Laboratories that dry heat-sensitive or easily oxidised samples need a benchtop vacuum drying oven. Low pressure lets water leave at a gentler temperature and keeps air off the sample. One person loads trays on two levels, shuts the door, pumps the chamber down, heats it and watches the samples through a window. The pump belongs to the laboratory and stands beside the oven.

The oven works for days on end in a room at 15 to 30 °C and is wiped with alcohol. Loads give off water vapour; explosive and corrosive loads are excluded. Service staff must reach the controls without dismantling the vacuum lines. We expect to sell 2,000 a year.

| Need | Target or limit |
|---|---|
| Chamber volume | at least 22 litres |
| Trays, one on each level | 250 x 240 mm, 95 mm high, 8 kg |
| Overall size, with everything that sticks out | at most 550 wide, 650 deep, 750 mm high |
| Mass without pump | at most 55 kg |
| Sample temperature | up to 220 °C, both levels within 10 °C of the setting |
| Warm-up, empty, to 220 °C | at most 3 hours |
| Pressure | 200 Pa or less within 10 minutes, with a pump of 4 m³/h |
| Pump connection | vacuum hose of 10 mm bore |
| Mains | 220 V, 50 Hz, GB 1002 socket, 10 A |
| Outer surfaces within reach | at most 70 °C |
| Door | opens at least 100°; at most 50 N at the handle to latch |
| Hand load on the handle, door fully open | 80 N without lasting damage |
| Pressure rising inside by mistake | released below 0.1 bar above atmosphere |

---

**What the air does to a box**

Vacuum sets the main loads. Air presses on every wall with 0.101 MPa. On a door sealed along about 333 x 308 mm that makes 10.4 kN, far more than any hand, latch or hinge should carry. Heat is the second case: walls must run hotter than the samples, since there is no air to carry heat. I design for a setting of 250 °C, which leaves room above the 220 °C asked.

**Decisions**

1. **A ribbed box as chamber.** Inside it is 300 wide, 275 high and 300 deep, 24.7 litres. A round shell would need fewer ribs, but flat heaters and shelf rails would have no flat wall to lie on. A plain box fails: a clamped wall of 300 x 300 x 2.5 sees about 0.31 x 0.101 x 300² / 2.5² = 450 MPa. It would need nearly 6 mm, some 9 kg more steel than thin walls and ribs together. Instead, two hoops of channel, 28 wide and 22 high, leave clear bays of 102. There 2.5 mm carries 0.101 x 102² / (2 x 2.5²) = 84 MPa. Stainless 304 yields at about 107 MPa at 320 °C.

2. **A glass pane that floats in the door.** A pane fixed in the door would drag door, hinges and latch along as the air presses it into the gasket. So a toughened pane of 350 x 330 x 12 slides on four posts, 3.5 mm inward and 5 outward. The air load goes through the gasket into a rim flange 10 wide, at 10.4 kN / 11,600 mm² = 0.9 MPa. With 12 mm the glass sees about 19 MPa; 8 mm would see 42, which leaves a factor of less than 3 to toughened glass's usual 120 MPa.

3. **Springs make the first seal, and the relief.** Four springs of 9.1 N/mm, shortened by 9, press the pane on a soft gasket lip with 330 N until the pump takes over. At the outer stop they push with 510 N, which 510 N / 0.103 m² = 0.05 bar inside overcomes. The pane then lifts and lets the pressure out.

4. **One cam latch.** The springs lie midway between the door's edges, so the latch holds 330 x 228 / 431 = 175 N. The cam's ramp rises 6.5 in 20, or 18°. With friction of 0.2 it takes 175 x tan 29° = 97 N at 30 mm radius, or 29 N at the grip, 100 mm from the shaft; bearing friction and detent bring it to about 35. The keeper's nut plate takes in the left chamber stay, so the latch's pull and that stay's share of the spring thrust meet there and not in thin sheet.

5. **Heat from outside the walls.** Heated shelves would need power leads through the vacuum wall. Eight mica plates of 62.5 W lie on roof, floor and sides, two to a wall: 500 W, 2.3 A. The side plates follow the controller at every setting; a second switch adds roof and floor. Shelves are anodised to take up radiation. The probe stands in the work space under the upper shelf.

6. **Two limiters in series.** One bulb lies in a rear heater on the left wall, one on the floor, so each heater circuit is watched and either cuts all heat.

7. **A hot chamber in a cool cabinet.** Rock wool 70 thick covers five faces. The chamber's rim passes through the front frame with 2.5 mm clear all round. It stands on laminate pads, and two 5 mm rods tie it to the frame; they are thin and lose under 1 W each. Air enters by slots low in the sides and leaves through the rear cover. The door has a bright baffle and a second, low-emissivity pane.

8. **A door stop with its own load path.** 80 N on the handle, 431 from the hinge axis, makes 34.5 N m. A 6 mm stop plate strikes an M8 screw head. The moment goes through the lower hinge into a box crossbar across the cabinet, not into the front frame alone.

9. **An 8 mm vacuum line.** Ball valve, stub and nozzle have 8 mm bores. With no line loss, 4 m³/h takes 24.7 / 1.11 x ln(101,300 / 200) = 140 s, which leaves most of the 10 minutes for line loss and vapour. A barb of 12 takes the 10 mm hose. A rubber cap with a side hole lets air back in.

10. **Controls that draw forward.** Hoses and wires lie in bows, so the fascia comes 160 mm forward with no line undone.

11. **Front feet under the fascia.** With the door at 90°, feet under the frame, 30 behind its face, would let about 40 N on the door's tip pull the hot oven over. So two steel bars of 30 x 8 carry the front feet to 50 before the frame. There 35.4 kg of cabinet, centred 214 behind the feet, hold 8.3 kg of door, centred 222 before them, and (35.4 x 214 - 8.3 x 222) x 9.81 / 453 = 124 N at the tip. A loaded shelf at its stop lies behind these feet and helps. One foot may take 380 N, which puts 380 x 52 / 320 = 62 MPa in its bar. A 2 mm plate holds each bar off the pan, so the fascia draws forward over it.

12. **Shelves that stop halfway.** Without a stop, a hot tray of 8 kg could fall on whoever unloads it. An M4 screw in the middle of each rail catches the shelf's rear edge after 134 mm. As much of the shelf is then still in the rails, and the tray's middle lies only 5 mm before them. With its two screws out, a shelf comes out for cleaning.

**How each family is made at 2,000 a year**

- Cabinet, door and fascia: DC01 sheet, 0.6 to 2 mm, laser-cut, folded, welded and powder-coated. Press tools for such large panels are not justified.
- Chamber: 304, laser-cut and folded. Vacuum seams are continuous TIG, ribs are stitched, and the weldment is passivated. The wall is in two halves, so that each comes off the brake.
- Heater strips, pane clips and fascia brackets: stamped. Sixteen heater strips an oven make 32,000 a year.
- Handle, its base, hinge cover and controller case: injection-moulded, cored from behind to keep walls even. The handle is moulded over its shaft.
- Gasket and window surround: pressed silicone, with partings off the gasket's sealing lines.
- Shafts, pins and valve internals: turned, with flats milled where they are needed. The valve body is milled from brass.
- Bought: glass, heaters, probe, limiters, relay, gauge, switches, hoses, wool and fasteners.

**Order of assembly**

1. Weld the chamber with rails, rim, stubs, ribs, supports and stays; passivate and leak-test it.
2. Fit heaters, back wool and terminal plate, then the other wool and its lacing.
3. Weld and coat the cabinet; fit feet, relay, terminals, lower hinge and keeper.
4. Equip the fascia on the bench and set it before the frame; fit the lower hinge pin and the stop screw.
5. Slide the chamber in from behind; tighten the stays, then the four screws below.
6. Lay hoses and wires, fit the probe and screw the fascia on.
7. Fit gasket, shelves and their stop screws, lower the finished door on its pin and add the upper hinge.
8. Fit the apron, push the limiter bulbs home, and close cover and hatch.

**Check against the brief**

| Target | Verdict |
|---|---|
| Volume | met, 24.7 litres for 22 |
| Trays | size met: 270 clear between rail lips, 109 mm above the upper shelf and 118 above the lower; shelf 276 deep. 8 kg, spread evenly, puts about 78 x 270 / (8 x 104) = 25 MPa in its flat sheet; this load is to be tested hot for days, pushed home, and drawn out to its stop |
| Size | met, 489 x 590 x 675 for 550 x 650 x 750 |
| Mass | estimated at 44 kg, up to 48 piece by piece; to be weighed |
| 220 °C, within 10 °C | to be tested; at 250 °C I expect 247 to 251 with all heaters, and a loss of about 260 W |
| Warm-up | to be tested; about 130 minutes to 250 °C |
| 200 Pa in 10 minutes | to be tested; about 4 minutes expected |
| Pump hose, mains | met: barb of 12 for the 10 mm bore; 500 W / 220 V = 2.3 A through a 10 A GB 1002 plug |
| Surfaces | to be tested; outer pane about 60 °C, cabinet under 55 |
| Door angle | met, 120° for 100° |
| Latching force | to be tested; about 35 N |
| 80 N on the open door | pushed against its stop: to be tested, with 150 MPa in the stop plate, below yield; pressed down: to be tested; by calculation the oven tips only at 124 N |
| Relief | to be tested, cold and hot; 0.05 bar by calculation |
| Days on end, alcohol | to be tested, in a room at 30 °C and on paint and plastics |
| View of the samples | window 245 x 236; to be tried through the grey outer pane, and a lamp added if it is too dark |

**Weak spots still open**

- The walls' margin is small when hot, and the hoops' inner corners may yield locally; their strain over repeated pump-downs must be worked out, and gussets added if it grows.
- With the relay stuck on, a limiter may act only when the shelves are near 300 °C. It protects the oven, not the samples; they need a separate cut-out with a probe in the work space, which isn't in the model yet.
- A full load may take over five hours to heat; we must ask the buyer whether that will do.
- Wet loads need a cold trap before the pump, which the buyer has yet to confirm.
- More than about 120 N on the open door's tip still pulls the hot oven over, so nobody may lean on it, and a tie from the cabinet's rear to the bench must be added.

design.py (build123d, millimetres) builds the pieces and their assembly, and ends with product, the parts list, where each made piece names the folder of its shop programs. Its other words: bodies: what moves as one, the first standing still; joins: how the copies of a body hold; joints: a tree, each at 0 in the pose drawn; stops: copies that meet at the end of a range; followers: pushed along until they touch; springs: their two ends; cables: drawn only; order: each copy with the way it comes from, and how far; show: about six seconds of the product at work; beside: lies by the product; carries: the load of its use; yearly: how many are made in a year; spec: the ratings, loads, sizes and flows of such a product; drives: what moves each axis; tools: tool points with their payload; harnesses: wires and cables with their ends, holds and runs, cut to length. Part 1 of 5:

FILE: design.py
"""Benchtop vacuum drying oven, 24 litres, 220 V, 500 W.

x runs to the right from the middle, y to the rear from the cabinet's front, z up from the bench.
Pieces of the door and the fascia are built with z toward the user and y up.
"""
import math

from build123d import *


# ---------------------------------------------------------------- sizes
LINING, SHEET, PAN, STRAP, BRACKET, PLATE, FILM = 0.6, 1, 1.2, 1.5, 2, 3, 0.3  # stock thicknesses
CLEAR = {3: 3.4, 4: 4.5, 5: 5.5, 6: 6.6, 8: 9}  # clearance holes
PILOT = 3.2  # for tapping screws of 4.2
M3_HEAD, M3_WAVE_T, M5_NUT_H, M8_WASHER_T = (5.6, 2.4), 0.5, 4.7, 1.6  # ISO 7045, DIN 137, ISO 4032, ISO 7089
WIDE_T, WIDE_DS, FLOAT_HOLE = {5: 1.2, 6: 1.6}, {5: (5.3, 15), 6: (6.4, 18)}, 9  # large washers, DIN 9021, and the holes under them in which the chamber is set
LOCK_T, LOCK_DS = {4: 0.5, 5: 0.6, 8: 0.8}, {4: (4.3, 8), 5: (5.3, 10), 8: (8.4, 15)}  # serrated washers, DIN 6798 A: they lock, and bite through paint
CLINCH_HOLE = {4: 5.4, 6: 8.7}
STUD_RIM, STUD_HOLE = 0.8, 6  # a weld stud's flange, and the hole that clears it
CORNER_GAP = 0.2  # between flanges that are welded
RUN, SLIP, LEAD = 0.06, 0.1, 0.5  # play of running and slip fits, off the shaft; lead-in chamfer
RELIEF = {0.8: (1.6, 0.65), 1: (1.6, 0.8), 1.5: (3, 1.15)}  # thread reliefs by pitch, DIN 76: wide, deep
DRAFT, ROOT_R = math.tan(math.radians(1)), 0.5  # of mouldings: walls, inside corners

# Cabinet
WIDTH, DEPTH, HEIGHT, FOOT_H = 480, 425, 635, 30
FOOT_SEAT, FOOT_BAR_W, FOOT_BAR_L, FOOT_BAR_T, FOOT_BAR_END, FOOT_PLATE_L = 10, 30, 167, 8, 15, 100
FRONT_FOOT_H = FOOT_H - BRACKET - FOOT_BAR_T  # under its bar and the plate that holds this off the pan
SIDE, TOP, REAR, FLOOR = WIDTH / 2, FOOT_H + HEIGHT, DEPTH - SHEET, FOOT_H + PAN
SEAM_X, EDGE_R, FLANGE, REAR_FLANGE, SILL = 162, 3, 15, 12, 12
SLOT_COUNT, SLOT_PITCH, SLOT_W, SLOT_H, SLOT_Y, SLOT_Z = 28, 11.8, 5, 50, 221, 95
LABEL_W, LABEL_H, LABEL_Y, LABEL_Z = 88, 54, 378, 632
FEET = [(x, y) for x in (-220, 220) for y in (-50, 395)]
FRONT_FEET, REAR_FEET = FEET[::2], FEET[1::2]
FRAME_W, FRAME_H = WIDTH - 2 * SHEET, TOP - SHEET - FLOOR
FRAME_Z = FLOOR + FRAME_H / 2
BAY_X, BAY_Z, BAY_W, BAY_H, BAY_R = -30, 104, 390, 98, 15  # way from the fascia into the base
TRIM_L, TRIM_H, TRIM_WALL = round(2 * (BAY_W + BAY_H) - (8 - 2 * math.pi) * BAY_R), 6, 1  # all round its edge
HEADER_H = 18  # the lagged chamber passes under it
SEAM_H, SEAM_END = HEADER_H - STRAP, REAR - SHEET - STRAP  # the top's seams rest on its lip
HATCH_Y, HATCH_W, HATCH_D = 125, 220, 80
HATCH_SCREWS = [(x, y) for x in (-80, 80) for y in (-48, 48)]
REAR_SCREW_X = SIDE - 7
COVER_SCREWS = [(x, z) for x in (-REAR_SCREW_X, REAR_SCREW_X) for z in (200, 400, 600)]
TOP_SCREWS = [(x, TOP - 8) for x in (-140, 0, 140)]
APRON_SCREWS = [(x, z) for x in (-REAR_SCREW_X, REAR_SCREW_X) for z in (60, 160)]

# Door and fascia
PROUD, CORNER_R = 75, 22
DOOR_H, DOOR_D, AXIS_Z = 474, 62, 427
DOOR_TOP, DOOR_BOTTOM = AXIS_Z + DOOR_H / 2, AXIS_Z - DOOR_H / 2
WINDOW_W, WINDOW_H, WINDOW_R = 245, 236, 24
DOOR_SLOT_L, DOOR_SLOT_IN, LINER_SLOT_Z = 30, 28, 205  # air through the door
FASCIA_H = 149
FASCIA_TOP, FASCIA_Z = FOOT_H + FASCIA_H, FOOT_H + FASCIA_H / 2
OVERLAY_W, OVERLAY_H, OVERLAY_R, OVERLAY_Z, OVERLAY_SPARE = 428, 129, 4, 102.5, 1.2
FACE_Y, SKIN_Y, PANEL_Y = -PROUD, SHEET - PROUD, -PROUD - FILM  # outside and inside of the skin; face of the overlay

# Hinges
PIVOT_X, PIVOT_Y, DOOR_SWING, DOOR_LIFT = 228, -35, 120, 24
PIN_D, PIN_PLAY, BUSH_D, BUSH_RIM_D, BUSH_RIM, SOCKET_D, SOCKET_L = 8, 0.2, 10, 14, 0.8, 18, 12
FRICTION_D, FRICTION_BORE, FRICTION_L, SOCKET_BORE = 13, 7.5, 10, 12.8  # the upper bush, squeezed by 9% between socket and pin
STOP_R, STOP_D, STOP_T, PIN_BLOCK_W, PIN_BLOCK_T, PIN_TAIL = 25, 13, 6, 16, 8, 15
STOP_ANGLE = 230  # of the stop screw about the pin, from +x: it stands well under the door
STOP_X, STOP_Y = PIVOT_X + STOP_R * math.cos(math.radians(STOP_ANGLE)), PIVOT_Y + STOP_R * math.sin(math.radians(STOP_ANGLE))
LOWER_TOP = FASCIA_TOP - SHEET
COLLAR_Z = LOWER_TOP + LOCK_T[8]
COLLAR_H = DOOR_BOTTOM - STOP_T - BUSH_RIM - COLLAR_Z
PIN_FLATS = (13, 0, COLLAR_H)  # across, from, to
HINGE_Y0, HINGE_Y1, HINGE_IN, HINGE_DOWN = 17, 53, 26, 22  # the upper bracket's seat on the corner
HINGE_MID = (HINGE_Y0 + HINGE_Y1) / 2
HINGE_SCREW_IN, HINGE_SCREW_DOWN, HINGE_SCREW_YS, NUT_PLATE = 17, 15, (24, 46), 5
CAP_PEGS, CAP_PEG_D, CAP_SINK, CAP_H, CAP_WALL = [(-12, -18), (-HINGE_SCREW_IN, HINGE_MID)], 5, 1.4, 10, 1.8
LOWER_X, LOWER_W, LOWER_T, LOWER_SCREW_Z, NUT_PITCH = 205, 66, 4, 155, 40  # lower bracket
LOWER_PLATE_H, LOWER_PLATE_T = 36, 8  # its nut plate
CROSSBAR_L, CROSSBAR_H, CROSSBAR_D, CROSSBAR_R = 472, 20, 15, 2
TAB_X, TAB_Y = 185, -20  # screws of the fascia

# Chamber
ROOM_W, ROOM_H, ROOM_D, ROOM_R, WALL, RIM = 300, 275, 300, 12, 2.5, 10
SHELL_W, SHELL_H, SHELL_R = ROOM_W + 2 * WALL, ROOM_H + 2 * WALL, ROOM_R + WALL
RIM_W, RIM_T, RIM_GAP = 10, 4, 2.5  # the gasket's seat, and its clearance in the front frame
BACK_Y = ROOM_D - RIM
BACK_OUT = BACK_Y + WALL
RIB_W, RIB_H, HOOP_YS, BACK_RIB_Z = 28, 22, (44, 174), 46
SUPPORT_Y, SUPPORT_L, SUPPORT_BOLT_X, SUPPORT_BOLT_Y, PAD_W, PAD_T = 125, 210, 165, 80, 24, 3
SUPPORT_H = AXIS_Z - SHELL_H / 2 - RIB_H - FLOOR - PAD_T
STAY_D, STAY_X, STAY_OFFSET, STAY_SLANT, STAY_BEND, STAY_TIP, STAY_THREAD = 5, 214, -40, 16, 10, -6, 24
STAY_LOW, STAY_HIGH, STAY_ROOT, STAY_KNEE = RIB_H + STAY_D / 2, STAY_X - SHELL_W / 2, HOOP_YS[1] + 11, HOOP_YS[1] - 18
STAY_WAY = [(STAY_ROOT, STAY_LOW), (STAY_KNEE, STAY_LOW), (STAY_KNEE - (STAY_HIGH - STAY_LOW) / math.tan(math.radians(STAY_SLANT)), STAY_HIGH), (STAY_TIP, STAY_HIGH)]  # y, height over the wall
STAY_HOLES = RIGHT_STAY, LEFT_STAY = (STAY_X, AXIS_Z - STAY_OFFSET), (-STAY_X, AXIS_Z + STAY_OFFSET)
WOOL, WOOL_Y, WOOL_BEVEL, TIE_YS = 70, 15, 50, (18, HOOP_YS[1], 305)
WOOL_END, WELD_ROOM = BACK_OUT + WOOL, 4  # it bridges the ribs' welds
SHIELD_Z, SHIELD_W, SHIELD_SCREW_DOWN = AXIS_Z - SHELL_H / 2 - WOOL, SHELL_W - 2 * BRACKET, 12
SHIELD_HOLES = [(y, SHIELD_Z - SHIELD_SCREW_DOWN - FLOOR - PAD_T) for y in (-SUPPORT_BOLT_Y, SUPPORT_BOLT_Y)]
GASKET_W, GASKET_H, GASKET_SQUEEZE, GASKET_IN, LIP_OUT = RIM_W + 3, 18, 1.5, 1.5, 4.5
RAIL_Y, RAIL_L, RAIL_LIP, SHELF_EDGE, SHELF_PLAY = 152, 260, 13, 14, 1
RAIL_TOP, RAIL_STOP, RAIL_NUT_H = STRAP + SHELF_EDGE + SHELF_PLAY + SHEET, 8, 3.5  # an M4 screw hangs in the middle of each rail
SHELF_OUT = BACK_Y - STRAP - RAIL_Y - 4 / 2  # there it catches the shelf's rear edge
RAIL_X, RAIL_SPACER_H = ROOM_W / 2 - PLATE, 10  # on their spacers the rails keep a shelf 2.5 inside the gasket
SHELF_ZS, SHELF_W, SHELF_D, SHELF_LIP = (321, 455), 2 * (RAIL_X - SHEET - SHELF_PLAY), 276, 16

# Heaters: eight plates of 62.5 W in parallel, one in each bay of each wall, at 0.3 W/cm2
HEATER_L, HEATER_W, HEATER_T, HEATER_HOLE = 240, 90, 4, 8
HEATER_YS = (sum(HOOP_YS) / 2, (HOOP_YS[1] + RIB_W / 2 + BACK_Y) / 2)
STRIP_L, STRIP_W, STRIP_H, STRIP_X = 100, 56, 8, 62
STRIP_STUDS = [(-STRIP_X, 0), (STRIP_X, 0)]
OUTLET_Y, OUTLET_W, OUTLET_H, LEAD_PITCH, LEAD_Z = -30, 12, 12, 5, 9  # the cap from which a heater's leads come
LEAD_WAY_W, LEAD_WAY_H = 16, 18
POCKET_D, POCKET_L, POCKET_Y, NOTCH_W, NOTCH_L = 6, 145, 225, 14, 62  # the pocket of a limiter's bulb, and the heater's notch for it
POCKET_END, PROBE_D, BULB_L, POCKET_CAP_ON, POCKET_CAP_T = POCKET_Y + POCKET_L, 3, 165, 7, 5
SENSOR_Y, SENSOR_L, SENSOR_ON, SENSOR_HEAD = WOOL_END + 13.5, 200, 12, 20  # its stub's mouth; from there its stem, its nut and its head
TERMINAL_PLATE, PLATE_STUD_L = 140, 60  # the terminal plate behind the wool
PLATE_STUDS = [(i * BACK_RIB_Z, j * BACK_RIB_Z) for j in (-1, 1) for i in (-1, 1)]
CONNECTOR_R, CONNECTOR_W, CONNECTOR_L, CONNECTOR_H, CONNECTOR_PITCH, CONNECTOR_ENTRY, CONNECTOR_SEAT = 55, 30, 22, 18, 16, 7, 8

# Glazing
GLASS_W, GLASS_H, GLASS_T, SURROUND_T = 269, 260, 4, 1.5
WINDOW_STUD_X, WINDOW_STUD_Y = 60, 12
PANE_W, PANE_H, PANE_T, PANE_DROP = 350, 330, 12, 1.5
PANE_IN = 3.5  # its float toward the chamber: the air presses it about 1.6 into the gasket
PANE_OUT = GASKET_SQUEEZE + 3.5  # and away: past the lip's squeeze, 1 for growth when hot, 1.5 for the weldments, and 1 by which it lifts as a relief
CUP_D, CUP_RIM, CLIP_D, POST_D, PAD_BORE = 12, 3, 24, 8, 7.5
POST_X, POST_Y = 168.5, 164  # the clips swing past the gasket's lip with 6 to spare
POSTS = [(i * POST_X, AXIS_Z + j * POST_Y) for i in (-1, 1) for j in (-1, 1)]
STIFFENER_W, STIFFENER_H = 30, 18
WEB_Y, CUP_Y = SKIN_Y + STIFFENER_H, -GASKET_H - PANE_T - CUP_RIM
CLIP_Y = -GASKET_H + PANE_IN + SHEET
SPRING_D, SPRING_WIRE, SPRING_FREE, SPRING_COILS, CUP_NOSE_D, CUP_NOSE_L = 15, 1.8, 32, 5, 11, 3  # the bush's nose lies in the spring
GUIDE_L = CUP_Y - CUP_NOSE_L - PANE_OUT - WEB_Y
BAFFLE_W, BAFFLE_H, BAFFLE_T, BAFFLE_SCREW_Y = PANE_W, PANE_H + 5, 0.5, 110
BAFFLE_SCREWS = [(i * POST_X, j * BAFFLE_SCREW_Y) for i in (-1, 1) for j in (-1, 1)]

# Latch
HANDLE_X, HANDLE_Z, HANDLE_TURN = -203, 443, 90
HANDLE_W, HANDLE_TIP, HANDLE_L, HANDLE_NECK, HANDLE_WALL = 32, 26, 162, 60, 3
ROSE_W, ROSE_TIP, ROSE_L, ROSE_T, ROSE_WALL, ROSE_SCREW = 32, 25, 151, 6, 2.5, 88
SHAFT_D, SHAFT_COLLAR, SLEEVE_D, SLEEVE_OUT, SLEEVE_IN, THRUST_T = 12, 16, 20, 3.5, 27, 1.5
CROSS_PIN_IN, CROSS_PIN_D, END_PLAY, CAM_THREAD = 24, 5, 0.3, 7.5
BRIDGE_W, BRIDGE_IN, LATCH_SPRING_D, LATCH_SPRING_FREE, LATCH_SPRING_COILS = 56, SHEET + STIFFENER_H + STRAP, 25, 24, 2
DETENT_R, DETENT_HOLE, LOBE_R, CAM_HOLE_R = 20, 3.4, 8, 1.5
PLUNGER_D, PLUNGER_L, PLUNGER_BALL, PLUNGER_GAP = 8, 18, 4.5, 0.5
BALL_OFF = math.sqrt(PLUNGER_BALL ** 2 - DETENT_HOLE ** 2) / 2  # the seated ball's centre, from the bridge
CAM_IN, CAM_T, CAM_R, CAM_FLATS, CAM_RAMP, KEEPER_DROP = 31, 8, 33, 8, 6.5, 40
KEEPER_Z, KEEPER_L, KEEPER_HEAD, KEEPER_TAIL, KEEPER_PLATE = HANDLE_Z - KEEPER_DROP, PROUD - CAM_IN, 4, 12, 8
KEEPER_PLATE_W, KEEPER_PLATE_H = 36, 140  # the keeper's nut plate
KEEPER_STAY, RAMP_FROM, RAMP_TO = (LEFT_STAY[0] - HANDLE_X, KEEPER_Z - LEFT_STAY[1]), -10, -30
HANDLE_BACK, SHAFT_TIP, SHAFT_END = ROSE_T + 0.6, 34, 0.3 - CAM_IN - CAM_T
DRIVE_FLATS, KEY_FLATS, KEEPER_FLATS = (CAM_FLATS - SLIP, SHAFT_END, -CAM_IN), (CAM_FLATS - SLIP, 9, 31), (8, 14, 24)  # across, from, to

# Controls: x, z
VALVE, CONTROLLER, VENT, GAUGE, AUX, POWER = (-162, 88), (-55, 104), (42, 137), (76.5, 88), (143.5, 81.5), (184.5, 81.5)
KNOB_HOLE, VENT_HOLE, GAUGE_D, GAUGE_DEPTH, GAUGE_STUD_X, GAUGE_DRAW = 28, 14.3, 60, 26, 20, 1
GAUGE_CLAMP_H = GAUGE_DEPTH - FILM - SHEET + GAUGE_DRAW + STRAP
DIAL_ZERO, DIAL_SWEEP, DIAL_TICKS = -42, 270, 50
AUX_W, POWER_W, ROCKER_H, ROCKER_TILT = 11, 22, 30, 12  # cut-outs
BEZEL, CUT_OUT, BEZEL_T, CASE_FRONT, CASE_WALL = 96, 92, 4, 3, 2  # IEC 61554, 96 x 96
ROUND_OPENINGS = [(VALVE, KNOB_HOLE), (GAUGE, GAUGE_D + 0.5)]
SQUARE_OPENINGS = [(CONTROLLER, CUT_OUT, CUT_OUT), (AUX, AUX_W, ROCKER_H), (POWER, POWER_W, ROCKER_H)]
DISPLAYS = [(0, 27, 50, 19), (6, 6, 40, 16)]  # x, y, wide, high
LAMPS = [(-25 + 10 * k, -11) for k in range(4)]
KEYS, KEY_W, KEY_TRAVEL = [(x, -32) for x in (-29, 0.5, 15.5, 30.5)], 12, 0.3
BOARD_W, BOARD_T, BOARD_IN, SPACER_L = 84, 1.6, 4, 20
BOARD_HOLES = [(x, y) for x in (-37, 37) for y in (-19, 19)]
CASE_D, CASE_ROOM, BOARD_R, BOARD_HOLE = BOARD_IN + 2 * (BOARD_T + SPACER_L), CUT_OUT - 6, 2, 3.2
CLAMP_X, CLAMP_TOE, CLAMP_W, BUFFER_W, BUFFER_H, BUFFER_SQUEEZED = BEZEL / 2 + 1, BEZEL / 2 + 8, 50, 6, 3, 2
MAINS_PLUG, SIGNAL_PLUG, DISPLAY_LINK, CONTROL_LINK, LINK_HOLD = (16, -31), (0, 31), (-14, -24), (-14, 21), (10, 12)  # x, y as seen from the front

# Valve and lines
VALVE_Y, VALVE_TURN, BALL_D, VALVE_BORE, SEAT_D, SEAT_X = -36, 90, 15, 8, 17, 9
BODY_LEFT, BODY_RIGHT, BODY_W, BODY_TOP, CAP_END = 29, 21, 28, 21, 29
CAP_THREAD, CAP_NOSE, CAP_RING_D, CAP_RING_H, SEAT_RING_D = 20, 4, 24, 1.2, 13
STEM_D, STEM_FLATS, STEM_STEP, STEM_END, KNOB_END = 8, 6, 38, 50, 71
STEM_SEAT_D, STEM_SEAT_H, STEM_RING_Z, STOP_PIN_D, STOP_PIN_IN = 11, 2, 13.5, 5, 9
CAP_FLATS, TANG_FLATS, KNOB_FLATS = (24, BODY_RIGHT + 2, CAP_END), (2.9, 5.2, 8), (STEM_FLATS - SLIP, STEM_STEP, STEM_END)  # across, from, to
KNOB_ROOT, KNOB_STOP_H, WING_L, WING_ROOT_Z, WING_TIP_Z = BODY_TOP + BRACKET + 0.5, 5, 27, KNOB_END - 20, KNOB_END - 14
BALL_L, BALL_SLOT_W, BALL_SLOT_Z = 11.4, 3, 5
VALVE_SCREWS, VALVE_STOP_R, KNOB_FOOT_R, STOP_PIN_HOLE, VALVE_STUD = [(16, 9), (-16, -9)], 9, 13.4, STOP_PIN_D - 0.03, 33
G14_D, G14_PITCH, G14_CORE, PORT_THREAD, PORT_DEPTH = 13.157, 1.337, 11.8, 15.5, 18  # ISO 228 G1/4: behind the tap's lead of 2.5 pitches, 12 of full thread
ELBOW_RISE, ELBOW_W, ELBOW_STUD, UNION_L, TAIL_L = 14, 15, 9, 14, 20
PUMP_X, SUCTION_X = VALVE[0] - BODY_LEFT - ELBOW_RISE, VALVE[0] + CAP_END + ELBOW_RISE
LINE_D, BLEED_D, TUBE_WALL = 10, 6, 1
STUB_Y, STUB_END, STUB_BEND = 392, 165, 25  # the chamber's stubs turn down behind the wool, and end where it is cool
SUCTION_PORT, GAUGE_PORT, VENT_PORT, SENSOR_PORT = (SUCTION_X, 100), (GAUGE[0], -82), (VENT[0], -82), (110, 15)  # on the chamber's back
GAUGE_UNION_IN, VENT_UNION_IN = 36, 10
NOZZLE_HEAD, NOZZLE_L, NOZZLE_HEX, BARB_D, BARB_ROOT, BARBS = 14, 38, 20, 12, 10.4, (18, 24, 30)
SPIGOT_D, SPIGOT_BORE, BLEED_HOLE, CAP_BORE, CAP_HOLE, BLEED_Z = 12, 4, 2, 10.8, 2.5, 15
SPIGOT_FLANGE, SPIGOT_PILOT, SPIGOT_END, BEAD_Z = 4, 1.2, -VENT_UNION_IN - 10, 8
SPIGOT_FLATS, PANEL_FLATS = (16, 0, SPIGOT_FLANGE), (12.4, SPIGOT_END, 0)  # across, from, to

# Hoses. Each lies in a bow, as do the fascia's wires, so that the fascia draws 160 forward with nothing undone.
LINE_HOSE, BLEED_HOSE = (8, 16, 56), (5, 11, 40)  # bore, outside, radius of its bends
HOSE_ON, HOSE_CLIP_W, HOSE_CLIP_IN = TAIL_L - 1, 9, 3  # how far it is pushed on; its clip
VALVE_TIP, NOZZLE_TIP = VALVE_Y + ELBOW_W / 2 + TAIL_L, REAR - NOZZLE_HEAD - TAIL_L
GAUGE_TIP, VENT_TIP = (PANEL_Y + depth + UNION_L + TAIL_L for depth in (GAUGE_UNION_IN, VENT_UNION_IN))
BOW_YS, BOW_Z = (70, 105, 225, 260), 230  # a bow's corners; the pump hose's stands upright, beside the left support
SUCTION_BOW, GAUGE_BOW, VENT_BOW = (20, 64), (-65, 92), (-115, 120)  # x, z of the crest

# Electrics
SINK_X, SINK_Y, SINK_W, SINK_L, SINK_H, SINK_STUD = 100, 320, 48, 80, 20, 32
SINK_WEB, SINK_FIN, SINK_FINS, SINK_FOOT = 6, 2, 6, 15
RELAY_PITCH, RELAY_SCREW_X, RELAY_SCREW_Y, RELAY_SEAT, RELAY_FOOT = 47.6, 14, 23, 17, 3
BLOCK_X, BLOCK_Y, BLOCK_W, BLOCK_WAYS, BLOCK_PITCH, BLOCK_STUD, BLOCK_ENTRY, BLOCK_FOOT = -35, 290, 22, 10, 11, 63, 9, 4
BRIDGED_WAYS = (3, 6, 9)  # each to the next, counted from the right
EARTH_BASES = [(-22, 398), (100, 75), (-115, 255), (-100, 360), (185, 320)]  # for cord, fascia, chamber, apron and cover
EARTH_FASCIA, EARTH_SUPPORT, EARTH_APRON, EARTH_COVER = (120, 50), (85, 30), (-85, 115), (185, 240)
LUG_T, TAB_END = 0.8, 28
BASE_STUDS = [(SINK_X - SINK_STUD, SINK_Y), (SINK_X + SINK_STUD, SINK_Y), (BLOCK_X - BLOCK_STUD, BLOCK_Y), (BLOCK_X + BLOCK_STUD, BLOCK_Y), *EARTH_BASES]
GLAND, FUSE, FUSE_END, CORD_D = (10, 75), (45, 75), 33, 6.5
FUSE_TABS, LIMITER_TABS = [(-4, 0), (4, 0)], [(-8, -6), (8, -6)]
LIMITERS, LIMITER_W, LIMITER_H, LIMITER_D, LIMITER_END, RESET_X = [(x, 140) for x in (-55, 10)], 48, 34, 30, 39, 17
PLUG_X, PLUG_Y, PLUG_L, PLUG_H = -150, 444, 48, 32
TIE_MOUNTS = [(128, 140, 0), (45, 195, 90), (BLOCK_X, 225, 0), (BLOCK_X - 3 * BLOCK_PITCH, 350, 0), (100, 28, 0)]  # x, y; turn of the loom from y

UP, DOWN, FRONT, BACK, RIGHT, LEFT = (0, 0, 0), (180, 0, 0), (90, 0, 0), (-90, 0, 0), (0, 90, 0), (0, -90, 0)
CUT = Mode.SUBTRACT


# ---------------------------------------------------------------- sketches and features
def polar(r, degrees):
    return r * math.cos(math.radians(degrees)), r * math.sin(math.radians(degrees))


def outline(*corners):
    """A face through corners (u, v) or (u, v, radius)."""
    with BuildSketch() as sketch:
        Polygon(*[c[:2] for c in corners], align=None)
        for u, v, radius in (c for c in corners if len(c) == 3):
            fillet(sketch.vertices().sort_by_distance((u, v, 0))[0], radius)
    return sketch.sketch


def folded(t, *points):
    """Section of bent sheet. The points follow one face, with the metal on their left; a third number is the inner radius, else t."""
    ways = [Vector(b[0] - a[0], b[1] - a[1]).normalized() for a, b in zip(points, points[1:])]
    near, far = [], []
    for point, a, b in zip(points, ways[:1] + ways, ways + ways[-1:]):
        across = Vector(-a.Y - b.Y, a.X + b.X) * (t / (1 + a.dot(b)))
        r, hand = point[2] if len(point) == 3 else t, a.cross(b).Z
        radii = ((), ()) if abs(hand) < 1e-9 else ((r + t,), (r,)) if hand > 0 else ((r,), (r + t,))
        near.append((point[0], point[1], *radii[0]))
        far.append((point[0] + across.X, point[1] + across.Y, *radii[1]))
    return outline(*near, *reversed(far))


def rounds(d, places=((0, 0),)):
    with BuildSketch() as sketch:
        with Locations(*places):
            Circle(d / 2)
    return sketch.sketch


def oblongs(w, h, r=0, places=((0, 0),)):
    with BuildSketch() as sketch:
        with Locations(*places):
            RectangleRounded(w, h, r) if r else Rectangle(w, h)
    return sketch.sketch


def round_room(out):
    """The chamber's opening, grown by out."""
    return oblongs(ROOM_W + 2 * out, ROOM_H + 2 * out, ROOM_R + out)


def hexagon(across):
    with BuildSketch() as sketch:
        RegularPolygon(across / 2, 6, major_radius=False)
    return sketch.sketch


def double_d(d, across):
    with BuildSketch() as sketch:
        Circle(d / 2)
        Rectangle(across, 2 * d, mode=Mode.INTERSECT)
    return sketch.sketch


def row(count, pitch, u=0, v=0):
    return [(u + (k - (count - 1) / 2) * pitch, v) for k in range(count)]


def extrude_x(sketch, x0, x1, mode=Mode.ADD):
    """The sketch lies in y, z."""
    extrude(Plane.YZ.offset(x0) * sketch, x1 - x0, dir=(1, 0, 0), mode=mode)


def extrude_y(sketch, y0, y1, mode=Mode.ADD):
    """The sketch lies in x, z."""
    extrude(Plane.XZ.offset(-y0) * sketch, y1 - y0, dir=(0, 1, 0), mode=mode)


def extrude_z(sketch, z0, z1, mode=Mode.ADD):
    """The sketch lies in x, y."""
    extrude(Plane.XY.offset(z0) * sketch, z1 - z0, dir=(0, 0, 1), mode=mode)


def loft_z(first, z0, second, z1, mode=Mode.ADD):
    """A body with draft between two like sketches."""
    loft([Plane.XY.offset(z0) * first, Plane.XY.offset(z1) * second], ruled=True, mode=mode)


def revolve_z(*corners, mode=Mode.ADD, about=(0, 0)):
    """Corners are (radius, z)."""
    revolve(Pos(*about) * (Plane.XZ * outline(*corners)), Axis((*about, 0), (0, 0, 1)), mode=mode)


def thread_end(d, pitch, shoulder, tip):
    """Corners of an outside thread, from its shoulder: relief, crest, lead-in."""
    way, (wide, deep), r = math.copysign(1, tip - shoulder), RELIEF[pitch], d / 2
    return [(r - deep, shoulder), (r - deep, shoulder + way * wide), (r, shoulder + way * wide), (r, tip - way * deep), (r - deep, tip)]


def blind_hole(d, core, mouth, end, spare):
    """Corners of a tapped or reamed hole, from its mouth. The core drill goes on by spare, and leaves its point."""
    way = math.copysign(1, end - mouth)
    floor = end + way * spare
    return [(d / 2, mouth), (d / 2, end), (core / 2, end), (core / 2, floor), (0, floor + way * 0.3 * core)]


def tapped_hole(d, pitch, mouth, end):
    return blind_hole(d, d - pitch, mouth, end, 3 * pitch)


def flats(across, z0, z1):
    """Two flats that face +x and -x."""
    extrude_z(oblongs(10, 40, places=row(2, across + 10)), z0, z1, CUT)


def flanged_tray(w, h, depth, t, inset):
    """A sheet on z = 0 with four flanges toward -z, which end inset from the corners."""
    extrude_z(oblongs(w - 4 * t, h - 4 * t), -t, 0)
    extrude_y(folded(t, (w / 2, -depth), (w / 2, 0), (-w / 2, 0), (-w / 2, -depth)), inset - h / 2, h / 2 - inset)
    extrude_x(folded(t, (h / 2, -depth), (h / 2, 0), (-h / 2, 0), (-h / 2, -depth)), inset - w / 2, w / 2 - inset)


def rolled_pan(h, depth):
    """Skin of door and fascia: rolled upright corners; the top and bottom flanges fill them, and are welded and ground."""
    flat, ear = SIDE - CORNER_R, SIDE - SHEET - CORNER_GAP
    extrude_y(outline((ear, -depth), (ear, ear - SIDE, ear - flat), (-ear, ear - SIDE, ear - flat), (-ear, -depth)), h / 2 - SHEET, h / 2)
    extrude_z(oblongs(WIDTH, h), -2 * SHEET, 0, CUT)
    mirror(about=Plane.XZ)
    extrude_y(folded(SHEET, (SIDE, -depth), (SIDE, 0, CORNER_R - SHEET), (-SIDE, 0, CORNER_R - SHEET), (-SIDE, -depth)), -h / 2, h / 2)
    extrude_z(oblongs(2 * flat, 4 * SHEET, places=[(0, -h / 2), (0, h / 2)]), -SHEET, 0, CUT)
    extrude_x(folded(SHEET, (h / 2, -depth), (h / 2, 0), (-h / 2, 0), (-h / 2, -depth)), SHEET - flat, flat - SHEET)


def channel(w, h, length, t):
    """Stands on its legs on z = 0 and runs along x."""
    with BuildPart() as part:
        extrude_x(folded(t, (w / 2, 0), (w / 2, h), (-w / 2, h), (-w / 2, 0)), -length / 2, length / 2)
    return part.part


def ring(bore, outside, length):
    with BuildPart() as part:
        with BuildSketch():
            Circle(outside / 2)
            Circle(bore / 2, mode=CUT)
        extrude(amount=length)
    return part.part


# ---------------------------------------------------------------- cabinet
def seam_snip(top):
    """The corner of a seam that would foul the header's bend."""
    z = top - SEAM_H
    return outline((SEAM_END - 2, z), (SEAM_END, z), (SEAM_END, z + 2))


def side_panel():
    """Origin: the lower front corner of the outer face. It wraps over the top as far as the seam."""
    seam, low, high = SEAM_X - SIDE, SILL + 2, HEIGHT - 7
    with BuildPart() as part:
        extrude_y(folded(SHEET, (0, 0), (0, HEIGHT, EDGE_R), (seam, HEIGHT, SHEET / 2), (seam, HEIGHT - SEAM_H)), PAN, REAR)
        extrude_x(oblongs(4 * SHEET, high - low + 2 * SHEET, places=[(REAR, (low + high) / 2)]), -SHEET, 0, CUT)
        extrude_z(oblongs(2 * (EDGE_R + 2 * SHEET), 4 * SHEET, places=[(0, REAR)]), high, HEIGHT, CUT)  # corner relief
        extrude_z(oblongs(4 * SHEET, 2 * (REAR - SEAM_END), places=[(seam, REAR)]), HEIGHT - SEAM_H, HEIGHT, CUT)  # the seam ends on the header
        extrude_x(seam_snip(HEIGHT), seam, seam + SHEET, CUT)
        extrude_z(folded(SHEET, (0, REAR - FLANGE), (0, REAR), (-REAR_FLANGE, REAR)), low, high)  # rear flange
        extrude_y(rounds(PILOT, [(x - SIDE, z - FOOT_H) for x, z in COVER_SCREWS + APRON_SCREWS if x > 0]), REAR - SHEET, REAR, CUT)
        extrude_x(oblongs(SLOT_W, SLOT_H, 2, row(SLOT_COUNT, SLOT_PITCH, SLOT_Y, SLOT_Z - FOOT_H)), -SHEET, 0, CUT)
    return part.part


def hinge_holes(d, z=0):
    """Two in the top and one in the side, from the cabinet's upper right edge."""
    reach = SHEET + NUT_PLATE
    extrude_z(rounds(d, [(-HINGE_SCREW_IN, y) for y in HINGE_SCREW_YS]), z - reach, z + reach, CUT)
    extrude_x(rounds(d, [(HINGE_MID, z - HINGE_SCREW_DOWN)]), -reach, reach, CUT)


def make_right_side():
    with BuildPart() as part:
        add(side_panel())
        hinge_holes(CLEAR[5], HEIGHT)
    return part.part


def make_left_side():
    with BuildPart() as part:  # slotted like the right one
        add(side_panel())
        mirror(about=Plane.YZ, mode=Mode.REPLACE)
    return part.part


def make_top_panel():
    inner = SEAM_X - 3 * SHEET
    with BuildPart() as part:
        extrude_y(folded(SHEET, (SEAM_X, -SEAM_H), (SEAM_X, 0, SHEET / 2), (-SEAM_X, 0, SHEET / 2), (-SEAM_X, -SEAM_H)), PAN, SEAM_END)
        extrude_x(seam_snip(0), -SIDE, SIDE, CUT)
        extrude_x(folded(SHEET, (REAR, -FLANGE), (REAR, 0), (REAR - FLANGE, 0)), -inner, inner)  # rear flange
        extrude_y(rounds(PILOT, [(x, z - TOP) for x, z in TOP_SCREWS]), REAR - SHEET, REAR, CUT)
    return part.part


def make_base_pan():
    half, bend = FRAME_W / 2, 2 * PAN
    with BuildPart() as part:
        extrude_y(folded(PAN, (-half, FLANGE), (-half, 0), (half, 0), (half, FLANGE)), FLANGE + 1, REAR - bend - 1)
        extrude_x(folded(PAN, (PAN, 0), (REAR - bend - 1, 0)), bend - half, half - bend)
        extrude_x(folded(PAN, (PAN, 0), (REAR - PAN, 0), (REAR - PAN, -SILL)), FLANGE - half, half - FLANGE)  # turned down, so that the chamber slides in level
        extrude_z(oblongs(HATCH_W, HATCH_D, 25, [(0, HATCH_Y)]), 0, PAN, CUT)
        extrude_z(rounds(PILOT, [(x, HATCH_Y + y) for x, y in HATCH_SCREWS]), 0, PAN, CUT)
        extrude_z(rounds(CLINCH_HOLE[6], REAR_FEET), 0, PAN, CUT)  # clinch nuts
        extrude_z(rounds(4, BASE_STUDS), 0, PAN, CUT)  # clinch studs
        extrude_z(rounds(FLOAT_HOLE, support_bolts()), 0, PAN, CUT)
    return part.part


def make_foot_plate():
    """Holds a front foot's bar off the pan, so that the fascia draws forward over it."""
    with BuildPart() as part:
        extrude_z(oblongs(FOOT_BAR_W, FOOT_PLATE_L), 0, BRACKET)
    return part.part


def make_foot_bar():
    """Carries a front foot under the fascia; with the door open, these two carry most of the oven. Origin: over the foot."""
    with BuildPart() as part:
        extrude_z(oblongs(FOOT_BAR_W, FOOT_BAR_L, 12, [(0, FOOT_BAR_L / 2 - FOOT_BAR_END)]), 0, FOOT_BAR_T)
        extrude_z(rounds(6), 0, FOOT_BAR_T, CUT)
    return part.part


def bearer(length, t):
    """Lies across under two bolts of the chamber, and takes its weight to the sides."""
    with BuildPart() as part:
        add(channel(40, SILL, length, t))
        with GridLocations(2 * SUPPORT_BOLT_X, 0, 2, 1):
            Hole(22 / 2)
    return part.part


def make_front_stiffener():
    return bearer(400, PAN)  # between the bars of the front feet


def make_base_stiffener():
    return bearer(WIDTH - 24, STRAP)


def support_bolts():
    return [(i * SUPPORT_BOLT_X, SUPPORT_Y + j * SUPPORT_BOLT_Y) for i in (-1, 1) for j in (-1, 1)]


def make_front_frame():
    with BuildPart() as part:
        flanged_tray(FRAME_W, FRAME_H, FLANGE, PAN, 5)
        extrude_z(oblongs(6, 4 * PAN, places=row(2, 2 * SEAM_X, 0, FRAME_H / 2)), -FLANGE, 0, CUT)  # the top's seams pass
        extrude_z(Pos(0, AXIS_Z - FRAME_Z) * round_room(RIM_W + RIM_GAP), -PAN, 0, CUT)  # the chamber's rim passes
        extrude_z(oblongs(BAY_W, BAY_H, BAY_R, [(BAY_X, BAY_Z - FRAME_Z)]), -PAN, 0, CUT)
        extrude_z(rounds(CLEAR[8], [(HANDLE_X, KEEPER_Z - FRAME_Z)]), -PAN, 0, CUT)
        extrude_z(rounds(CLEAR[5], row(2, NUT_PITCH, LOWER_X, LOWER_SCREW_Z - FRAME_Z)), -PAN, 0, CUT)
        extrude_z(rounds(FLOAT_HOLE, [(x, z - FRAME_Z) for x, z in STAY_HOLES]), -PAN, 0, CUT)
    return part.part


def make_edge_trim():
    """Keeps the fascia's wires off the cut edge. Origin: the opening's middle, on the frame's face."""
    grip = TRIM_H - TRIM_WALL

    def band(inner):
        return oblongs(BAY_W + 2 * grip, BAY_H + 2 * grip, BAY_R + grip) - oblongs(BAY_W - 2 * inner, BAY_H - 2 * inner, BAY_R - inner)

    with BuildPart() as part:
        extrude_z(band(TRIM_WALL), -PAN - TRIM_WALL, TRIM_WALL)
        extrude_z(band(0), -PAN, 0, CUT)
    return part.part


def make_rear_header():
    """Spans from side to side, and carries the ends of the top's seams. Origin: inside the rear flanges, level with the top."""
    half = SIDE - EDGE_R - SHEET
    with BuildPart() as part:
        extrude_x(folded(STRAP, (-FLANGE, -HEADER_H), (0, -HEADER_H), (0, -2 * SHEET)), -half, half)
        extrude_y(rounds(CLEAR[5], [(x, z - TOP) for x, z in TOP_SCREWS]), -STRAP, 0, CUT)
    return part.part


def make_hinge_doubler():
    with BuildPart() as part:
        extrude_y(folded(NUT_PLATE, (-SHEET, -HINGE_IN), (-SHEET, -SHEET), (-HINGE_IN, -SHEET)), HINGE_Y0, HINGE_Y1)
        hinge_holes(5)
    return part.part


def make_hinge_nut_plate():
    with BuildPart() as part:
        with BuildSketch():
            RectangleRounded(LOWER_W - 4, LOWER_PLATE_H, 3)
            with GridLocations(NUT_PITCH, 0, 2, 1):
                Circle(5 / 2, mode=CUT)
        extrude(amount=LOWER_PLATE_T)
    return part.part


def make_crossbar():
    """Welded to the frame and to the lower hinge's nut plate, it takes the door stop's moment to both sides: 120 MPa with 100 N on the handle."""
    with BuildPart() as part:
        with BuildSketch(Plane.YZ):
            RectangleRounded(CROSSBAR_D, CROSSBAR_H, CROSSBAR_R)
            offset(amount=-STRAP, mode=CUT)
        extrude(amount=CROSSBAR_L / 2, both=True)
    return part.part


def make_keeper_nut_plate():
    """Hands the latch's pull on to the left stay, and spreads the keeper's tilting moment along the frame's edge."""
    with BuildPart() as part:
        with BuildSketch():
            with Locations(Vector(KEEPER_STAY) / 2):
                RectangleRounded(KEEPER_PLATE_W, KEEPER_PLATE_H, 3)
            Circle(8 / 2, mode=CUT)
            with Locations(KEEPER_STAY):
                Circle(FLOAT_HOLE / 2, mode=CUT)
        extrude(amount=KEEPER_PLATE)
    return part.part


def make_stay_plate():
    """Spreads the right stay's pull along the frame's edge."""
    with BuildPart() as part:
        with BuildSketch():
            RectangleRounded(42, 80, 3)
            Circle(FLOAT_HOLE / 2, mode=CUT)
        extrude(amount=PLATE)
    return part.part


def make_fascia_bracket():
    """Origin: on the front frame, level with the fascia's flange."""
    with BuildPart() as part:
        extrude_x(folded(BRACKET, (TAB_Y - 10, 0), (0, 0), (0, 18)), -12, 12)
        extrude_z(rounds(CLINCH_HOLE[4], [(0, TAB_Y)]), 0, BRACKET, CUT)
    return part.part


def make_rear_cover():
    """Origin: the middle of its lower edge."""
    high = TOP - SHEET - FASCIA_TOP
    with BuildPart() as part:
        extrude_y(oblongs(FRAME_W, high, EDGE_R, [(0, high / 2)]), 0, LINING)
        for down in (70, 135):  # as many slots let the air out as let it in
            extrude_y(oblongs(SLOT_W, SLOT_H, 2, row(SLOT_COUNT, SLOT_PITCH, 0, high - down)), 0, LINING, CUT)
        extrude_y(rounds(CLEAR[4], [(x, z - FASCIA_TOP) for x, z in COVER_SCREWS + TOP_SCREWS]), 0, LINING, CUT)
    return part.part


def make_rear_apron():
    """Carries nozzle, fuse, cord and limiters. Origin: the middle of its lower edge."""
    high, lip = FASCIA_H - 0.5, SIDE - FLANGE - 3
    with BuildPart() as part:
        extrude_y(oblongs(FRAME_W, high, EDGE_R, [(0, high / 2)]), 0, SHEET)
        extrude_y(oblongs(2 * (lip + SHEET), 4 * SHEET, places=[(0, high)]), 0, SHEET, CUT)
        extrude_x(folded(SHEET, (SHEET, high - SILL), (SHEET, high), (SHEET - SILL, high)), -lip, lip)
        for d, places in ((CLEAR[4], APRON_SCREWS), (14.5, [(PUMP_X, VALVE[1])]), (16.3, [GLAND]), (12.3, [FUSE]), (10.3, LIMITERS), (6.5, [(x + RESET_X, z) for x, z in LIMITERS])):
            extrude_y(rounds(d, [(x, z - FOOT_H) for x, z in places]), 0, SHEET, CUT)
    return part.part


def make_bottom_hatch():
    with BuildPart() as part:
        with BuildSketch():
            RectangleRounded(HATCH_W + 20, HATCH_D + 32, 5)
            with Locations(*HATCH_SCREWS):
                Circle(CLEAR[4] / 2, mode=CUT)
        extrude(amount=LINING)
    return part.part


def make_rating_label():
    with BuildPart() as part:
        extrude_x(oblongs(LABEL_W, LABEL_H, 1), 0, FILM)
    return part.part


def rubber_foot(high):
    with BuildPart() as part:
        revolve_z((3.2, 0), (16, 0), (13, -high, 3), (7.5, -high), (7.5, -FOOT_SEAT), (3.2, -FOOT_SEAT))
    return part.part


def make_foot():
    return rubber_foot(FOOT_H)


def make_front_foot():
    return rubber_foot(FRONT_FOOT_H)


# ---------------------------------------------------------------- hinges
def make_upper_hinge():
    """Origin: the cabinet's upper right front corner."""
    arm = PIVOT_X - SIDE
    with BuildPart() as part:
        extrude_y(folded(PLATE, (PLATE, -HINGE_DOWN), (PLATE, PLATE, EDGE_R + SHEET), (-HINGE_IN, PLATE)), HINGE_Y0, HINGE_Y1)
        extrude_z(outline((arm + 8, HINGE_Y0), (-HINGE_IN, HINGE_Y0), (-HINGE_IN, 0, 10), (arm - 7, PIVOT_Y - 8, 5), (arm + 8, PIVOT_Y - 8, 5)), 0, PLATE)
        hinge_holes(CLEAR[5])
        extrude_z(rounds(6, [(arm, PIVOT_Y)]), 0, PLATE, CUT)
        for peg in CAP_PEGS:  # countersunk for the cover's barbs
            revolve_z((0, 0), (CAP_PEG_D / 2 + CAP_SINK, 0), (CAP_PEG_D / 2, CAP_SINK), (CAP_PEG_D / 2, PLATE), (0, PLATE), mode=CUT, about=peg)
    return part.part


def hinge_cover_body(inset):
    """The cover's outside, or with inset its hollow."""
    left, nose, out = -HINGE_IN - 3 + inset, PIVOT_Y - 12 + inset, 9 - inset
    y0, y1, top, low = HINGE_Y0 - 3 + inset, HINGE_Y1 + 3 - inset, CAP_H - inset, -HINGE_DOWN - 4

    def plan(z):
        d = z * DRAFT
        r = 3 - inset
        return outline((left + d, y1 - d, r), (left + d, -8, 30), (left + 6 + d, nose + d, r), (-inset - d, nose + d, r),
                       (-inset - d, y0 + d, 1 + inset), (out - d, y0 + d, r), (out - d, y1 - d, r))

    with BuildPart() as part:
        loft_z(plan(low), low, plan(top), top)
        fillet(part.edges().group_by(Axis.Z)[-1], 2.5 - inset)
    return part.part


def cabinet_corner():
    """The hinge cover's rim follows this, seen from the front."""
    low = -HINGE_DOWN - 2
    return outline((-80, 0), (-80, -60), (60, -60), (60, low), (2, low), (0.5, 0))


def cover_peg():
    """Hollow, so that the roof doesn't sink over it, and slit; a barb on each half snaps into the hinge's countersink."""
    r, barb, roof = CAP_PEG_D / 2 + 0.05, CAP_PEG_D / 2 + 0.3, CAP_H - CAP_WALL
    with BuildPart() as part:
        revolve_z((r - 0.5, 0.1), (r - 0.2, 0.1), (barb, CAP_SINK - 0.5), (barb, CAP_SINK - 0.3), (r, CAP_SINK - 0.05), (r - 0.5, CAP_SINK))
        extrude_z(oblongs(3, 2 * CAP_PEG_D), 0, PLATE, Mode.INTERSECT)
        revolve_z((r - 1.2, 0.1), (r - 0.3, 0.1), (r, 0.8), (r, PLATE), (r + 0.05, roof, ROOT_R), (r + 1, roof), (0, roof + 1), (0, roof), (r - 1.3, roof))
        extrude_x(outline((-0.7, 0), (0.7, 0), (0.55, roof), (-0.55, roof)), -CAP_PEG_D, CAP_PEG_D, CUT)
    return part.part


def make_hinge_cover():
    with BuildPart() as part:
        add(hinge_cover_body(0))
        add(hinge_cover_body(CAP_WALL), mode=CUT)
        extrude_y(cabinet_corner(), -PROUD, PROUD, CUT)
        with Locations(*[Location(peg, turn) for peg, turn in zip(CAP_PEGS, (0, 90))]):
            add(cover_peg())
    return part.part


def make_upper_pin():
    """Welded from above, in the chamfer of its spigot."""
    r, spigot, groove = (PIN_D - PIN_PLAY) / 2, (6 - SLIP) / 2, PLATE / 2
    with BuildPart() as part:
        revolve_z((0, PLATE), (spigot - groove, PLATE), (spigot, PLATE - groove), (spigot, 0), (r, 0), (r, -SOCKET_L - 1), (r - 1, -SOCKET_L - 2), (0, -SOCKET_L - 2))
    return part.part


def make_lower_hinge():
    """It also takes the fascia's fourth screw. Origin: on the front frame, under the fascia's top flange."""
    x, drop, half, tip = PIVOT_X - LOWER_X, LOWER_TOP - LOWER_SCREW_Z, LOWER_W / 2, SKIN_Y + 8
    with BuildPart() as part:
        extrude_x(folded(LOWER_T, (0, -drop - 16), (0, 0), (tip, 0)), -half, half)
        extrude_z(outline((half, 0), (-half, 0), (-half, -28, 5), (0, tip, 5), (half, tip, 20)), -FASCIA_H, 0, Mode.INTERSECT)
        extrude_z(rounds(8.2, [(x, PIVOT_Y), (STOP_X - LOWER_X, STOP_Y)]), -LOWER_T, 0, CUT)
        extrude_z(rounds(4, [(TAB_X - LOWER_X, TAB_Y)]), -LOWER_T, 0, CUT)
        extrude_y(rounds(CLEAR[5], row(2, NUT_PITCH, 0, -drop)), -LOWER_T, 0, CUT)
    return part.part


def make_pin_block():
    """Welded under the lower hinge: the nut of its pin and its stop screw. Origin: on the pin's axis."""
    with BuildPart() as part:
        with BuildSketch():
            SlotCenterPoint((0, -STOP_R / 2), (0, 0), PIN_BLOCK_W)
            with Locations((0, 0), (0, -STOP_R)):
                Circle(8 / 2, mode=CUT)
        extrude(amount=PIN_BLOCK_T)
    return part.part


def make_lower_pin():
    r, tip, rim = (PIN_D - PIN_PLAY) / 2, COLLAR_H + SOCKET_L + 2, 7.8
    with BuildPart() as part:  # M8 end; the door's weight rests on the collar
        revolve_z((0, tip), (r - 1, tip), (r, tip - 1), (r, COLLAR_H), (rim - LEAD, COLLAR_H), (rim, COLLAR_H - LEAD), (rim, 0), (4, 0), (4, 0.9 - PIN_TAIL), (3.1, -PIN_TAIL), (0, -PIN_TAIL))
        flats(*PIN_FLATS)
    return part.part


def make_hinge_socket():
    with BuildPart() as part:
        add(ring(CLEAR[8], SOCKET_D, SOCKET_L))
        extrude_z(rounds(SOCKET_BORE), 0, FRICTION_L, CUT)
        chamfer(part.edges().group_by(Axis.Z)[0], 0.3)
    return part.part


def make_friction_bush():
    """90 Shore A, drawn free. Greased, it brakes the door with about 1 N m."""
    return ring(FRICTION_BORE, FRICTION_D, FRICTION_L)


def make_hinge_bush():
    bore, r, length = PIN_D / 2, (BUSH_D + 0.05) / 2, SOCKET_L
    with BuildPart() as part:
        revolve_z((bore, BUSH_RIM - 0.3), (bore + 0.3, BUSH_RIM), (BUSH_RIM_D / 2, BUSH_RIM), (BUSH_RIM_D / 2, 0), (r, 0), (r, 0.6 - length), (r - 0.3, -length), (bore, -length))
    return part.part

def make_stop_plate():
    """Holds the lower bush and strikes the stop screw, so that the blow stays out of the door's thin flange. Origin: on the hinge's axis."""
    root, nose = (Vector(along, -STOP_D / 2).rotate(Axis.Z, STOP_ANGLE - DOOR_SWING) for along in (STOP_R - 10, STOP_R + 5))
    with BuildPart() as part:
        extrude_z(outline((10, -14, 6), (10, 22, 4), (3, 31, 2), (nose.X, nose.Y, 2), (root.X, root.Y, 2), (-14, 10, 6), (-11, -14, 6)), 0, STOP_T)
        Hole(BUSH_D / 2)
    return part.part


# ---------------------------------------------------------------- door
def make_door_pan():
    handle = (HANDLE_X, HANDLE_Z - AXIS_Z)
    with BuildPart() as part:
        rolled_pan(DOOR_H, DOOR_D)
        extrude_z(oblongs(WINDOW_W, WINDOW_H, WINDOW_R), -SHEET, 0, CUT)
        extrude_z(rounds(SLEEVE_D + 0.2, [handle]), -SHEET, 0, CUT)
        extrude_z(rounds(CLINCH_HOLE[4], [(handle[0], handle[1] - ROSE_SCREW)]), -SHEET, 0, CUT)
        for d, low in ((BUSH_D + 0.6, -DOOR_H / 2), (FRICTION_D + 1, DOOR_H / 2 - SHEET)):  # the bushes pass
            extrude_y(rounds(d, [(PIVOT_X, FACE_Y - PIVOT_Y)]), low, low + SHEET, CUT)
        extrude_y(oblongs(SLOT_W, DOOR_SLOT_L, 2, row(SLOT_COUNT, SLOT_PITCH, 0, -DOOR_SLOT_IN)), -DOOR_H / 2, SHEET - DOOR_H / 2, CUT)  # air comes in below
    return part.part


def make_door_liner():
    """Closes the door round the pane. It is built as it lies, with its flanges toward +z."""
    with BuildPart() as part:
        flanged_tray(WIDTH - 2 * SHEET, DOOR_H - 2 * SHEET, SILL, LINING, 3)
        mirror(about=Plane.XY, mode=Mode.REPLACE)
        with BuildSketch():
            Rectangle(PANE_W + 7, PANE_H + 7)
            with GridLocations(2 * POST_X, 2 * POST_Y, 2, 2):
                Circle(CLIP_D / 2 + 4)
            with Locations((HANDLE_X, HANDLE_Z - AXIS_Z - KEEPER_DROP / 2 - DOOR_LIFT / 2)):  # the door lifts off past the keeper
                SlotCenterToCenter(KEEPER_DROP + DOOR_LIFT, 30, rotation=90)
        extrude(amount=LINING, mode=CUT)
        extrude_z(oblongs(SLOT_W, DOOR_SLOT_L, 2, row(SLOT_COUNT, SLOT_PITCH, 0, LINER_SLOT_Z)), 0, LINING, CUT)  # warm air leaves at the top
    return part.part


def make_door_stiffener():
    with BuildPart() as part:
        add(channel(STIFFENER_W, STIFFENER_H, DOOR_H - 6, STRAP))
        with GridLocations(2 * POST_Y, 0, 2, 1):
            Hole(6 / 2)
        with GridLocations(2 * BAFFLE_SCREW_Y, 0, 2, 1):
            Hole(PILOT / 2)
    return part.part


def make_door_baffle():
    """Bright aluminium round the window: it throws the sealing pane's heat back, off the door's skin."""
    with BuildPart() as part:
        with BuildSketch():
            Rectangle(BAFFLE_W, BAFFLE_H)
            RectangleRounded(GLASS_W, GLASS_H, WINDOW_R, mode=CUT)
            with GridLocations(2 * POST_X + SPRING_D, 2 * POST_Y + SPRING_D, 2, 2):  # notches for the springs
                RectangleRounded(2 * SPRING_D + 5, 2 * SPRING_D + 5, 5, mode=CUT)
            with GridLocations(2 * POST_X + STIFFENER_W, 0, 2, 1):  # for the latch bridge, either way round
                RectangleRounded(STIFFENER_W + 4, BRIDGE_W + 2 * (HANDLE_Z - AXIS_Z) + 6, 3, mode=CUT)
            with Locations(*BAFFLE_SCREWS):
                Circle(CLEAR[5] / 2, mode=CUT)
        extrude(amount=BAFFLE_T)
    return part.part


def make_outer_pane():
    with BuildPart() as part:
        extrude_z(oblongs(GLASS_W, GLASS_H, 10), 0, GLASS_T)
    return part.part


def make_window_surround():
    thick = GLASS_T + 2 * SURROUND_T
    with BuildPart() as part:
        extrude_z(oblongs(GLASS_W + 4, GLASS_H + 4, 12), 0, thick)
        extrude_z(oblongs(WINDOW_W, WINDOW_H, WINDOW_R), 0, SURROUND_T, CUT)
        extrude_z(oblongs(GLASS_W, GLASS_H, 10), SURROUND_T, thick - SURROUND_T, CUT)
        extrude_z(oblongs(GLASS_W - 14, GLASS_H - 14, 8), thick - SURROUND_T, thick, CUT)
    return part.part


def make_window_clamp():
    """Origin: on the skin at the glass's edge. The web centres the surround, and the lip squeezes it by a fifth."""
    lip = GLASS_T + 2 * 0.8 * SURROUND_T
    with BuildPart() as part:
        extrude_x(folded(SHEET, (-6, lip), (2, lip), (2, 0), (WINDOW_STUD_Y + 6, 0)), -WINDOW_STUD_X - 15, WINDOW_STUD_X + 15)
        with Locations(*row(2, 2 * WINDOW_STUD_X, 0, WINDOW_STUD_Y)):
            Hole(STUD_HOLE / 2)
    return part.part


def make_sealing_pane():
    cut = PANE_W / 2 - POST_X + PANE_H / 2 - POST_Y + CUP_D / 2 / math.cos(math.radians(45)) + PANE_DROP
    with BuildPart() as part:  # it rests on the lower bushes, and has room to grow under the upper ones
        with BuildSketch() as plan:
            Rectangle(PANE_W, PANE_H)
            chamfer(plan.vertices(), cut)
        extrude(amount=PANE_T)
        chamfer(part.edges().filter_by(Axis.Z, reverse=True), LEAD)  # arrised
    return part.part


def make_pane_post():
    """Stands on the stiffener: spring guide, the bush's journal, M5 for the clip."""
    r, spigot, seat = POST_D / 2 - SLIP, (6 - SLIP) / 2, CLIP_Y - WEB_Y
    with BuildPart() as part:
        revolve_z((0, -STRAP), (spigot - 0.3, -STRAP), (spigot, 0.3 - STRAP), (spigot, 0), (5, 0), (5, GUIDE_L - 0.2), (4.8, GUIDE_L), (r, GUIDE_L), (r, seat - 0.3), (r - 0.3, seat),
                  *thread_end(5, 0.8, seat, seat + 10), (0, seat + 10))
    return part.part


def make_pane_spring():
    return ring(SPRING_D - 2 * SPRING_WIRE, SPRING_D, CUP_Y - WEB_Y)
